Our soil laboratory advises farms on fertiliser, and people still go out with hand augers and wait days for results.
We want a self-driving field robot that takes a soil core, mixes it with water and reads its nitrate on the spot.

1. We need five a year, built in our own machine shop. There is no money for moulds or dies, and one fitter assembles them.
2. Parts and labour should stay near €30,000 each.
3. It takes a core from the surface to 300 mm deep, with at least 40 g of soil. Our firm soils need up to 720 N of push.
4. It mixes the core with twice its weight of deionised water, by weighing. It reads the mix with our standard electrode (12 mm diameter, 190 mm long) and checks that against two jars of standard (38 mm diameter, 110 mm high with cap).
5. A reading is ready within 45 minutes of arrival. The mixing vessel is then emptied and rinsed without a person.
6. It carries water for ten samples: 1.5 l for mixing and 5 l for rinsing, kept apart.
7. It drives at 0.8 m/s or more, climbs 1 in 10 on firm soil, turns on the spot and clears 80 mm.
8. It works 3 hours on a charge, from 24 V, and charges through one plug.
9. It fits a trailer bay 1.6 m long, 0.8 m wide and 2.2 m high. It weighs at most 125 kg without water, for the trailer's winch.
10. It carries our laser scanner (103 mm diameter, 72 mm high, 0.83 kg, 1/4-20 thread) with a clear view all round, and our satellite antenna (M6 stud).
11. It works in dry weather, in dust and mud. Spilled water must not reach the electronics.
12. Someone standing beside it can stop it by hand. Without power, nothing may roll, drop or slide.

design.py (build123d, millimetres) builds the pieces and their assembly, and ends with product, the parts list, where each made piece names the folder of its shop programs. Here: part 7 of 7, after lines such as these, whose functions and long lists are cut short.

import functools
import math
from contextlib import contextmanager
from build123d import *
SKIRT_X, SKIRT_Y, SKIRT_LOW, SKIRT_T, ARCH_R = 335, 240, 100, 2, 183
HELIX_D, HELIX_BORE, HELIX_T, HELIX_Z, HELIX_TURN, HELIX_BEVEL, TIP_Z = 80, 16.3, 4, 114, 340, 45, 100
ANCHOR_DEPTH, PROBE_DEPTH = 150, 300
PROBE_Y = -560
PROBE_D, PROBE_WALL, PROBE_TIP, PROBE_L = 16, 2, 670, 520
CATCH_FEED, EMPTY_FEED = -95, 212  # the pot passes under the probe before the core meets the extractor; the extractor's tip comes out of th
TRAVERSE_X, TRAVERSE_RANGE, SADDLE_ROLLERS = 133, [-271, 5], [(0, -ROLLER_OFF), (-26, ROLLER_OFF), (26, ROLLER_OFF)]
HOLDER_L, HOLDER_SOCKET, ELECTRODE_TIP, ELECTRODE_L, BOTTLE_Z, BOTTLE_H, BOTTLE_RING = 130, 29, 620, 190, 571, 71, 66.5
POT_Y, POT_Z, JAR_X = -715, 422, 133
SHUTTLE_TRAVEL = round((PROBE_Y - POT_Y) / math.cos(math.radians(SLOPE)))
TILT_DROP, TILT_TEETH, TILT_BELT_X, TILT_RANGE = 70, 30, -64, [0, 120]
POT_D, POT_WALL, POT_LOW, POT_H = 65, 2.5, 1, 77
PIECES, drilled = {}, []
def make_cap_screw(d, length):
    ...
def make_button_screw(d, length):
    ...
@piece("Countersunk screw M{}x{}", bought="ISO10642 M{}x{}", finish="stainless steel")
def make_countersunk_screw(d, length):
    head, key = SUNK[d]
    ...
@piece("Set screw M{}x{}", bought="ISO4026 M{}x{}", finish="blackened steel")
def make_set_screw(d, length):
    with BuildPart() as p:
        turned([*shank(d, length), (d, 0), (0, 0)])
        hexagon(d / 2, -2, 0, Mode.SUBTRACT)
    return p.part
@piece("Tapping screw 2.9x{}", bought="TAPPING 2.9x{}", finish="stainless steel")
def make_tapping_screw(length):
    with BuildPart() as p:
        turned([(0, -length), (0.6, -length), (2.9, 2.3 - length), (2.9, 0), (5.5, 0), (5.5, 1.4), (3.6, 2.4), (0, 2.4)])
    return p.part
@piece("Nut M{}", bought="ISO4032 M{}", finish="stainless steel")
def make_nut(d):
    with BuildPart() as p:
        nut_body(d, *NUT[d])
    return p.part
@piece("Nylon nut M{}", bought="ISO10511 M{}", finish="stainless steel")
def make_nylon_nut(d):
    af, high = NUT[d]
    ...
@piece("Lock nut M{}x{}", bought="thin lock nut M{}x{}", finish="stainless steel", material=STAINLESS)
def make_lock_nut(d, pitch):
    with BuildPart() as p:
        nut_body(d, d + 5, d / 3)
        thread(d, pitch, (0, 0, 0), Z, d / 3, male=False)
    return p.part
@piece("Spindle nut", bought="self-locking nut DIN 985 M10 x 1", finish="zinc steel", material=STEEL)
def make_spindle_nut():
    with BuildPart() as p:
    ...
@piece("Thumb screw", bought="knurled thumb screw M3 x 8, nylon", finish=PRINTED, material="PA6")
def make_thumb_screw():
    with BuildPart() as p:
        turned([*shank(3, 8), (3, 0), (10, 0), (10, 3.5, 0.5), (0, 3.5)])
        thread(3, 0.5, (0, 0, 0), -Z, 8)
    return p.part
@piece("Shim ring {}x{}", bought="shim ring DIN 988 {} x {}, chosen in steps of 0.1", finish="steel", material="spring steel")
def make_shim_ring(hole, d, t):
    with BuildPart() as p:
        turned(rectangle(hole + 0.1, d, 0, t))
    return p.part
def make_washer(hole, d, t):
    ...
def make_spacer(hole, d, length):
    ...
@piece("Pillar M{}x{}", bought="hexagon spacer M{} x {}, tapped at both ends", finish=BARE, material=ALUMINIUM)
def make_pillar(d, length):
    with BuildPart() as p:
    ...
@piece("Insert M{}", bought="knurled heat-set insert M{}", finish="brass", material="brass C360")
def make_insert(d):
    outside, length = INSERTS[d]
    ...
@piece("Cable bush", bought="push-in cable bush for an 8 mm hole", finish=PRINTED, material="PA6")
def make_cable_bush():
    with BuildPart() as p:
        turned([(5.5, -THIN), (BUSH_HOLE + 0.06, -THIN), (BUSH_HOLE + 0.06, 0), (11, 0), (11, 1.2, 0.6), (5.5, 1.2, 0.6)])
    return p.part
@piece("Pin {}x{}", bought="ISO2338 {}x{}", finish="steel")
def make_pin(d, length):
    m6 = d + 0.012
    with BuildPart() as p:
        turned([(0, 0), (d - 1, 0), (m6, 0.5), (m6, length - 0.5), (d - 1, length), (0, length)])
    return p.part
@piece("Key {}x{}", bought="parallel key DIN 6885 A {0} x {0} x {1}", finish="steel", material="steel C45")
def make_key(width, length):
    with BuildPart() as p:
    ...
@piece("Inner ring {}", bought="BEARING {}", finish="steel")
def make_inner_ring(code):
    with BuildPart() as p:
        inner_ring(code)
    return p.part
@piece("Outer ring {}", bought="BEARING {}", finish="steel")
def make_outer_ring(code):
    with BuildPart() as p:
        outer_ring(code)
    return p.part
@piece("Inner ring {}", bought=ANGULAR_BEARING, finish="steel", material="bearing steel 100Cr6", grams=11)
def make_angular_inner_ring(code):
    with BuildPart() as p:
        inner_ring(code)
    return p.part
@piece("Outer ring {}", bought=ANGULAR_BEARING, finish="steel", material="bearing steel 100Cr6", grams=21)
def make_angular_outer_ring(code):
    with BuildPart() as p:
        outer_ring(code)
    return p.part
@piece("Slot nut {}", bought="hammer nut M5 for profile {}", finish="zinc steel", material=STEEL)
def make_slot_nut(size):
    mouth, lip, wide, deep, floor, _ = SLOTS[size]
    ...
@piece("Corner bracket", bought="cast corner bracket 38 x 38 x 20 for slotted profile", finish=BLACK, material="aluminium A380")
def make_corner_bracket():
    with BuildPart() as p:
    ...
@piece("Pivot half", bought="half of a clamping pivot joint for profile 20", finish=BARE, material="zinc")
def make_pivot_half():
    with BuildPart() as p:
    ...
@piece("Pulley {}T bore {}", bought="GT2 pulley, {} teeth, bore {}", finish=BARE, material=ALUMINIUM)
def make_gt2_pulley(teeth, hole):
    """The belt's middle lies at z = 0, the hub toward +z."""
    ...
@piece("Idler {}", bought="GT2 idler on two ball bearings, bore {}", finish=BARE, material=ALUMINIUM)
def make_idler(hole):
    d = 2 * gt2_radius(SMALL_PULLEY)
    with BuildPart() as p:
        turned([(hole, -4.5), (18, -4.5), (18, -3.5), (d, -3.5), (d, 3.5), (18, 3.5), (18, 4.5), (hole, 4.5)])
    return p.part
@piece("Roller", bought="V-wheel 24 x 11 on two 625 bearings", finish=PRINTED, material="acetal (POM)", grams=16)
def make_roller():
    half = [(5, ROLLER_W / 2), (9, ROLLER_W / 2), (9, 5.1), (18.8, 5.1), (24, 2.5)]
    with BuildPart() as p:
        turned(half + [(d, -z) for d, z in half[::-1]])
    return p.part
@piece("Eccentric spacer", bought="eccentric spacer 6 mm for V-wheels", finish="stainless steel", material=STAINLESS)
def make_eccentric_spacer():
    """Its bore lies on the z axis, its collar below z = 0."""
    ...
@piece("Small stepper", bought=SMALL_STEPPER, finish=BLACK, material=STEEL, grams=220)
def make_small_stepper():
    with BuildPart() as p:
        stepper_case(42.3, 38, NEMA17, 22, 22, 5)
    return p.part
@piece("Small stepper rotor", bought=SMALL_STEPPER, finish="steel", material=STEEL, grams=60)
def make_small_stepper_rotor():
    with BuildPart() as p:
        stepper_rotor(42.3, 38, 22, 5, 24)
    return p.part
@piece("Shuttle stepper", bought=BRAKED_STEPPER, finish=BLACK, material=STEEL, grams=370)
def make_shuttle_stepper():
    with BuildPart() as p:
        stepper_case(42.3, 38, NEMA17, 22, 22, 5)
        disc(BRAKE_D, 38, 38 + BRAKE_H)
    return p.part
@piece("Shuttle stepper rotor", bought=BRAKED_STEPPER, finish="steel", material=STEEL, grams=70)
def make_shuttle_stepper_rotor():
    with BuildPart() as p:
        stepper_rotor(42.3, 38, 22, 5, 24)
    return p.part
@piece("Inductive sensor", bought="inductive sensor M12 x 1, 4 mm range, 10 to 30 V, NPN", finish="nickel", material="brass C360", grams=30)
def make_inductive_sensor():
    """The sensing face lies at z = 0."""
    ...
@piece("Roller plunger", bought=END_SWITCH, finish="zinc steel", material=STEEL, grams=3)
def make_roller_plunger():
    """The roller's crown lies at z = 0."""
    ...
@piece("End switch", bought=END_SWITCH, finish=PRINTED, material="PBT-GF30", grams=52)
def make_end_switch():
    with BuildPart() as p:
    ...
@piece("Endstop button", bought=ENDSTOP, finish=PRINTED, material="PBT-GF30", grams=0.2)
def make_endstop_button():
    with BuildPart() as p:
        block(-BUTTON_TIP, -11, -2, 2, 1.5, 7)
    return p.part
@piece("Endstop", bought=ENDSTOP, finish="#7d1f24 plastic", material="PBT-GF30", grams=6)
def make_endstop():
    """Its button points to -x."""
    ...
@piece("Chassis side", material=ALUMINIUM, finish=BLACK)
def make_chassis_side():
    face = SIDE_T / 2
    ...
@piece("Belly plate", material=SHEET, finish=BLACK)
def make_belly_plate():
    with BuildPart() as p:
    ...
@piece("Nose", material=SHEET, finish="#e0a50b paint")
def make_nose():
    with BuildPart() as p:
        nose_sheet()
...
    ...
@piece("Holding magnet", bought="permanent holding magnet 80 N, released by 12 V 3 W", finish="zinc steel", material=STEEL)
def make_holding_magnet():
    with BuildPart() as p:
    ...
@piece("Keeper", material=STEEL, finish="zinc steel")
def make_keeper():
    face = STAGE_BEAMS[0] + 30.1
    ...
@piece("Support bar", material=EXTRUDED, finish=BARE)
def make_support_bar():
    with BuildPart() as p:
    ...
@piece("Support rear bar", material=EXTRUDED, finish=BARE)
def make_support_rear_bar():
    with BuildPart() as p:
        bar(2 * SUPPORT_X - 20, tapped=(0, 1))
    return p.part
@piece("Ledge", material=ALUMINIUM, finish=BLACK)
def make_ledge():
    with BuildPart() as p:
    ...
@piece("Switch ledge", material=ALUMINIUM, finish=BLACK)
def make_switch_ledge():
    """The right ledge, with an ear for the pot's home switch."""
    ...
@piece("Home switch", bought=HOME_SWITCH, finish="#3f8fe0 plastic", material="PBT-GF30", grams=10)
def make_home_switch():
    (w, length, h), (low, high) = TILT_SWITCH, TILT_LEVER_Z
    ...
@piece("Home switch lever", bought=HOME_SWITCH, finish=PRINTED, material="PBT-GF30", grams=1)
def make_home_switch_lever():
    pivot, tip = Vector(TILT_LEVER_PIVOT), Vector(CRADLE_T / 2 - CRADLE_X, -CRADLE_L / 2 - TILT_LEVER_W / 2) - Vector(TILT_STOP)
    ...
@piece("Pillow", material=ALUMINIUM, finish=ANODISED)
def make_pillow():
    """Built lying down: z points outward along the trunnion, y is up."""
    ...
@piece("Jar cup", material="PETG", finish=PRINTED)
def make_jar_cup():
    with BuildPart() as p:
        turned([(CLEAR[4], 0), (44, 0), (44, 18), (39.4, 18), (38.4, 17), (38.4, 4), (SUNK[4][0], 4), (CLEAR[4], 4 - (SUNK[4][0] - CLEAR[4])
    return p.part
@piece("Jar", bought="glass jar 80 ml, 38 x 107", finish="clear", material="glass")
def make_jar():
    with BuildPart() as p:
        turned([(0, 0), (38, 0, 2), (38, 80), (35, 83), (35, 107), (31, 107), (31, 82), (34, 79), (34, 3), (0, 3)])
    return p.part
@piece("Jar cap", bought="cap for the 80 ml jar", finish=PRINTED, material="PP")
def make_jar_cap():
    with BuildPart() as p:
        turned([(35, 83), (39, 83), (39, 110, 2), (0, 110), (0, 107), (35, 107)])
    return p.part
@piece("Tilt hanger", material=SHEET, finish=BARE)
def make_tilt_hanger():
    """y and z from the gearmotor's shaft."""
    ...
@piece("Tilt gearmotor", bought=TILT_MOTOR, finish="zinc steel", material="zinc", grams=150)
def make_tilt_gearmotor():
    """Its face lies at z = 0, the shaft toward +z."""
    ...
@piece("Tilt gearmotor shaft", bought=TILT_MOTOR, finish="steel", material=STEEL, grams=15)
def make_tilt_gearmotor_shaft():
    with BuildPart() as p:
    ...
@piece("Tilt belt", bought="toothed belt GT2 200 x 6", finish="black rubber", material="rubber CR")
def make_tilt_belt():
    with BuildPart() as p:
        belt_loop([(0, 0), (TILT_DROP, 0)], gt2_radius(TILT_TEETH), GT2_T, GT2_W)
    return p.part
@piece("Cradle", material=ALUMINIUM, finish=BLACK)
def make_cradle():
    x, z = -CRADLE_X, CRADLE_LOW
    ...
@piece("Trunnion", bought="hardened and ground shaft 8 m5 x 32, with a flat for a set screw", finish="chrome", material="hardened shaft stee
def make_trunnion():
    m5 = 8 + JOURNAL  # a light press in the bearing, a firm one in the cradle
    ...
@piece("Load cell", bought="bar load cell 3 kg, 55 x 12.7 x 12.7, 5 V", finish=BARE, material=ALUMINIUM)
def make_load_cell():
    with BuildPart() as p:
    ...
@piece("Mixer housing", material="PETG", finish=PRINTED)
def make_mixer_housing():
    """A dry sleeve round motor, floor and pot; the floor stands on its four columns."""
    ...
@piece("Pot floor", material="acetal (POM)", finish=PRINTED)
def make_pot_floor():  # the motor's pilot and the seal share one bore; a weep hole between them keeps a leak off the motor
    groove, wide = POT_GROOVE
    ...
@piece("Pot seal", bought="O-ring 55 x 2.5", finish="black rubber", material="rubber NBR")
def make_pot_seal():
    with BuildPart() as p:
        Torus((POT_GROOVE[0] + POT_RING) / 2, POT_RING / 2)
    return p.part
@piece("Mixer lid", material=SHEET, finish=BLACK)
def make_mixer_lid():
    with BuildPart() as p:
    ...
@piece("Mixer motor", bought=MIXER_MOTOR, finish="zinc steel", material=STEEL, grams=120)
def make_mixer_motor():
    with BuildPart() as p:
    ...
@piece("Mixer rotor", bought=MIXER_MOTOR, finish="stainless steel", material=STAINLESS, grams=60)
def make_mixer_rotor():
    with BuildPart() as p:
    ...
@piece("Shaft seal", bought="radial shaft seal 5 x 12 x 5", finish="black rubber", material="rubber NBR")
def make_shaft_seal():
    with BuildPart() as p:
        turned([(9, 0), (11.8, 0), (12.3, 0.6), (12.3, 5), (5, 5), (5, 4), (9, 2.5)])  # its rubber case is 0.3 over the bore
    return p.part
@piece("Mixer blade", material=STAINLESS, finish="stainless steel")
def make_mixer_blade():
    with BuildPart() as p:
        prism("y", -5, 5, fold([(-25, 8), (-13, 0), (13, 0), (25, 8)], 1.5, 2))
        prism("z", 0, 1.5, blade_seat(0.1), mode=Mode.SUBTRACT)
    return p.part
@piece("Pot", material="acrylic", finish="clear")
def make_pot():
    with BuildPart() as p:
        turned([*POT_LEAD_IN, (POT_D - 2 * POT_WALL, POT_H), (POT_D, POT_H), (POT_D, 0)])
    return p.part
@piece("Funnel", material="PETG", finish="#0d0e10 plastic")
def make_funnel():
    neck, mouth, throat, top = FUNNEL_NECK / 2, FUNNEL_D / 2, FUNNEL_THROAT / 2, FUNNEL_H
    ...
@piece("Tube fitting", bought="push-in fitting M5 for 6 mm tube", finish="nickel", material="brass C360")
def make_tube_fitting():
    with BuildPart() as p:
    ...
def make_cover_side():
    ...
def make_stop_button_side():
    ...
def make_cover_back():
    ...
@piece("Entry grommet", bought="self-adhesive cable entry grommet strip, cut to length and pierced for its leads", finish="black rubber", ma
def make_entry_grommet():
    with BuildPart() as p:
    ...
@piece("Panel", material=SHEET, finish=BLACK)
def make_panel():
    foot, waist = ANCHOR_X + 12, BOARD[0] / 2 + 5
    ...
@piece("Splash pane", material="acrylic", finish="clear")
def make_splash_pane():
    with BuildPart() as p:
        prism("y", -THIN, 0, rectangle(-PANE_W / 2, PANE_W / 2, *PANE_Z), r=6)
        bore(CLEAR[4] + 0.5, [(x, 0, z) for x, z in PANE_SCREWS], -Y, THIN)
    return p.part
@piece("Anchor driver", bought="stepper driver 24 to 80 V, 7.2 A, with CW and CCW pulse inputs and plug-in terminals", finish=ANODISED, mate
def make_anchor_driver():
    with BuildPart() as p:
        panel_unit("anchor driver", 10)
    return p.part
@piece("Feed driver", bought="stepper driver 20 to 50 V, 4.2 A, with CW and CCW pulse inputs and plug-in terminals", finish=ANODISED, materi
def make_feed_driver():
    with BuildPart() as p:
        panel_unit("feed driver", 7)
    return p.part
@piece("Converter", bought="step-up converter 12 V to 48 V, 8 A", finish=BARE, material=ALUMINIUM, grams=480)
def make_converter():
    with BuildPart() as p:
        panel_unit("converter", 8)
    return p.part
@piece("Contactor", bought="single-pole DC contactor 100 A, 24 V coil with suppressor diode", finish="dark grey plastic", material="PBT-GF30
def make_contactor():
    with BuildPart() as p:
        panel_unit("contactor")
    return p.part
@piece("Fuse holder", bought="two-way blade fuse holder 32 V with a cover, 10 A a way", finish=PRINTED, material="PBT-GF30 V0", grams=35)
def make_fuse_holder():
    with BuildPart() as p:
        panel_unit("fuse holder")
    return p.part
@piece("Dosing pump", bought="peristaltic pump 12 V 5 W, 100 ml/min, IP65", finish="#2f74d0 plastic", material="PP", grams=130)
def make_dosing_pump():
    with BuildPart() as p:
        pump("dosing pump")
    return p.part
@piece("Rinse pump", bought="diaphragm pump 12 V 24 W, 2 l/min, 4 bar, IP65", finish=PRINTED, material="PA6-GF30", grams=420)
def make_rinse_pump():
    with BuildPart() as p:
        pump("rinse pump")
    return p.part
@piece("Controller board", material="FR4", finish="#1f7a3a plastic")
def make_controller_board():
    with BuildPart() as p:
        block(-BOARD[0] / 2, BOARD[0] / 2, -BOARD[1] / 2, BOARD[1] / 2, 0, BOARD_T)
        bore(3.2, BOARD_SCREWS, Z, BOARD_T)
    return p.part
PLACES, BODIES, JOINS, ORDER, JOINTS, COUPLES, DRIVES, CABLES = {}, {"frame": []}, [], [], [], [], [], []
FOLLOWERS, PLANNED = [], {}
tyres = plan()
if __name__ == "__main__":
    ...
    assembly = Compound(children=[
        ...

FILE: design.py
        *[at * make_lift_motor_plate() for at in PLACES["Lift motor plate"]],  # Lift motor plate
        *[at * make_lift_coupling() for at in PLACES["Lift coupling"]],  # Lift coupling
        *[at * make_lift_screw() for at in PLACES["Lift screw"]],  # Lift screw
        *[at * make_lift_nut() for at in PLACES["Lift nut"]],  # Lift nut
        *[at * make_storage_bottle() for at in PLACES["Storage bottle"]],  # Storage bottle
        *[at * make_bottle_seal() for at in PLACES["Bottle seal"]],  # Bottle seal
        *[at * make_spacer(5.3, 14, 32) for at in PLACES["Spacer 5.3x14x32"]],  # Spacer 5.3x14x32
        *[at * make_washer(5.3, 15, 2) for at in PLACES["Washer 5.3x15x2"]],  # Washer 5.3x15x2
        *[at * make_cap_screw(5, 60) for at in PLACES["Cap screw M5x60"]],  # Cap screw M5x60
        *[at * make_cover_back() for at in PLACES["Cover back"]],  # Cover back
        *[at * make_cover_side() for at in PLACES["Cover side"]],  # Cover side
        *[at * make_stop_button_side() for at in PLACES["Stop button side"]],  # Stop button side
        *[at * make_tyre() for at in PLACES["Tyre"]],  # Tyre
        *[at * make_rim() for at in PLACES["Rim"]],  # Rim
        *[at * make_button_screw(6, 10) for at in PLACES["Button screw M6x10"]],  # Button screw M6x10
    ])

    product = {
        "name": "Field soil sampling robot",
        "yearly": 5,
        "pieces": PIECES,
        "bodies": BODIES,
        "joins": JOINS,
        "joints": JOINTS,
        "couples": COUPLES,
        "followers": FOLLOWERS,
        "drives": DRIVES,
        "rolls": {"along": [0, -1, 0], "wheels": tyres},
        "digs": ["Probe-1", "Probe tip-1", "Anchor rod-1", "Anchor rod-2", "Anchor helix-1", "Anchor helix-2"],
        "tools": [{"on": "Probe tip-1", "at": [0, PROBE_Y, PROBE_TIP], "payload_kg": 0.1}, {"on": "Pot-1", "at": [0, POT_Y, POT_Z + POT_H / 2], "payload_kg": 0.3}],
        # Rails
        #   24 V, 50 A: base battery > main breaker > stop contactor > wheel controller; all returns meet on the fuse box's minus bus
        #   24 V, fused: main breaker > main switch > fuse box > computer (5 A), step-down converter (5 A), battery charger (5 A), stop circuit (2 A), charging socket (10 A)
        #   12 V, 5 A: step-down converter > the supply cores of scanner, satellite antenna, radio and access point, which meet at the computer's plugs
        #   12 V, 60 A: rear battery > 80 A fuse on its terminal > contactor > converter, and > fuse holder (10 A) > board
        #   12 V, 5 A: battery charger > fuse holder (10 A) > the contactor's battery side, so that one socket charges both batteries
        #   12 V returns: those of rear battery, board and battery charger meet on the converter's minus terminal
        #   48 V, 8 A: converter > two anchor drivers and the feed driver
        #   5 V, 1 A and 3.3 V, 0.3 A: on the board, for its logic, the drivers' inputs, the load cells and the electrode
        # The stop button on the tail, the key switch and the stop button on the cover lie in series with the coils of both contactors. If one opens,
        # all drives go dead, the brakes of wheels and shuttle fall in, and the magnet holds. The coils return to the minus bus.
        # The main switch cuts the stop circuit with the rest of the fuse box, so it takes every load off both batteries.
        # Motors
        #   2 wheel motors, 24 V, 22 A at peak, their encoders and their brakes, 0.5 A: wheel controller, a lead each
        #   2 anchor steppers, 6 A: anchor drivers; feed stepper, 3 A: feed driver; up and down pulses from the board's "driver" sockets
        #   2 lift steppers, traverse and shuttle stepper, 1.5 A: four A4988 modules, sockets of their names
        #   tilt motor with encoder, limited to 1.2 A: a DRV8871 bridge, socket "tilt"; mixer, 2.1 A: 12 V, speed, direction and tacho, socket "mixer"
        #   spin motor, 2.5 A and 7.5 A at peak, one way only; two pumps: a MOSFET and a socket each
        #   shuttle brake and magnet, 0.25 A each: one MOSFET releases both, sockets of their names
        # Sensors
        #   10 inductive sensors: "sensors" sockets, the mast's four through the junction box; 5 endstops and the pot's home switch: "stop" sockets; on the first input expander and the processor;
        #     the two endstops of the lift lie in series, spliced behind their plug, and so do those of the traverse
        #   6 end switches, normally closed: "ends" sockets; each feeds the pulse input of its own direction only, so that the axis
        #     can always back off it, and the second input expander reads it
        #   2 load cells: HX711; electrode: buffer and MCP3421
        #   scanner, satellite antenna, radio and access point: data to the computer; board: USB
        "cables": CABLES,  # the blue ones are the water tubes
        "order": ORDER,

        "show": [
            {"move": {"roll": 400}, "seconds": 0.7},
            {"move": {"left anchor": -HELIX_Z - ANCHOR_DEPTH, "right anchor": -HELIX_Z - ANCHOR_DEPTH}, "seconds": 0.7},
            {"move": {"feed": -PROBE_TIP - PROBE_DEPTH}, "seconds": 0.8},
            {"move": {"feed": CATCH_FEED, "probe": 720}, "seconds": 0.7},
            {"move": {"shuttle": SHUTTLE_TRAVEL, "left anchor": 0, "right anchor": 0}, "seconds": 0.5},
            {"move": {"feed": EMPTY_FEED, "probe": 1440, "bottle": BOTTLE_Z}, "seconds": 0.6},
            {"move": {"shuttle": 0, "traverse": -TRAVERSE_X, "mixer": 1080}, "seconds": 0.5},
            {"move": {"lift": -160, "bottle": BOTTLE_Z - 160, "mixer": 1800}, "seconds": 0.5},
            {"move": {"lift": 0, "bottle": BOTTLE_Z}, "seconds": 0.3},
            {"move": {"shuttle": SHUTTLE_TRAVEL}, "seconds": 0.4},
            {"move": {"tilt": TILT_RANGE[1]}, "seconds": 0.6},
        ],
        "spec": {
            "grams": 125000,
            "size": [None, 2 * SKIRT_X, None],
            "volts": 24,
            "run_hours": 3,
            "flows": [{"of": "water", "bar": 1, "bore": 2, **PLANNED["dosing"]}],  # the dosing passage in the funnel; the rest of its way is tube
            "loads": [{"joint": "feed", "newtons": 720}],
        },
    }
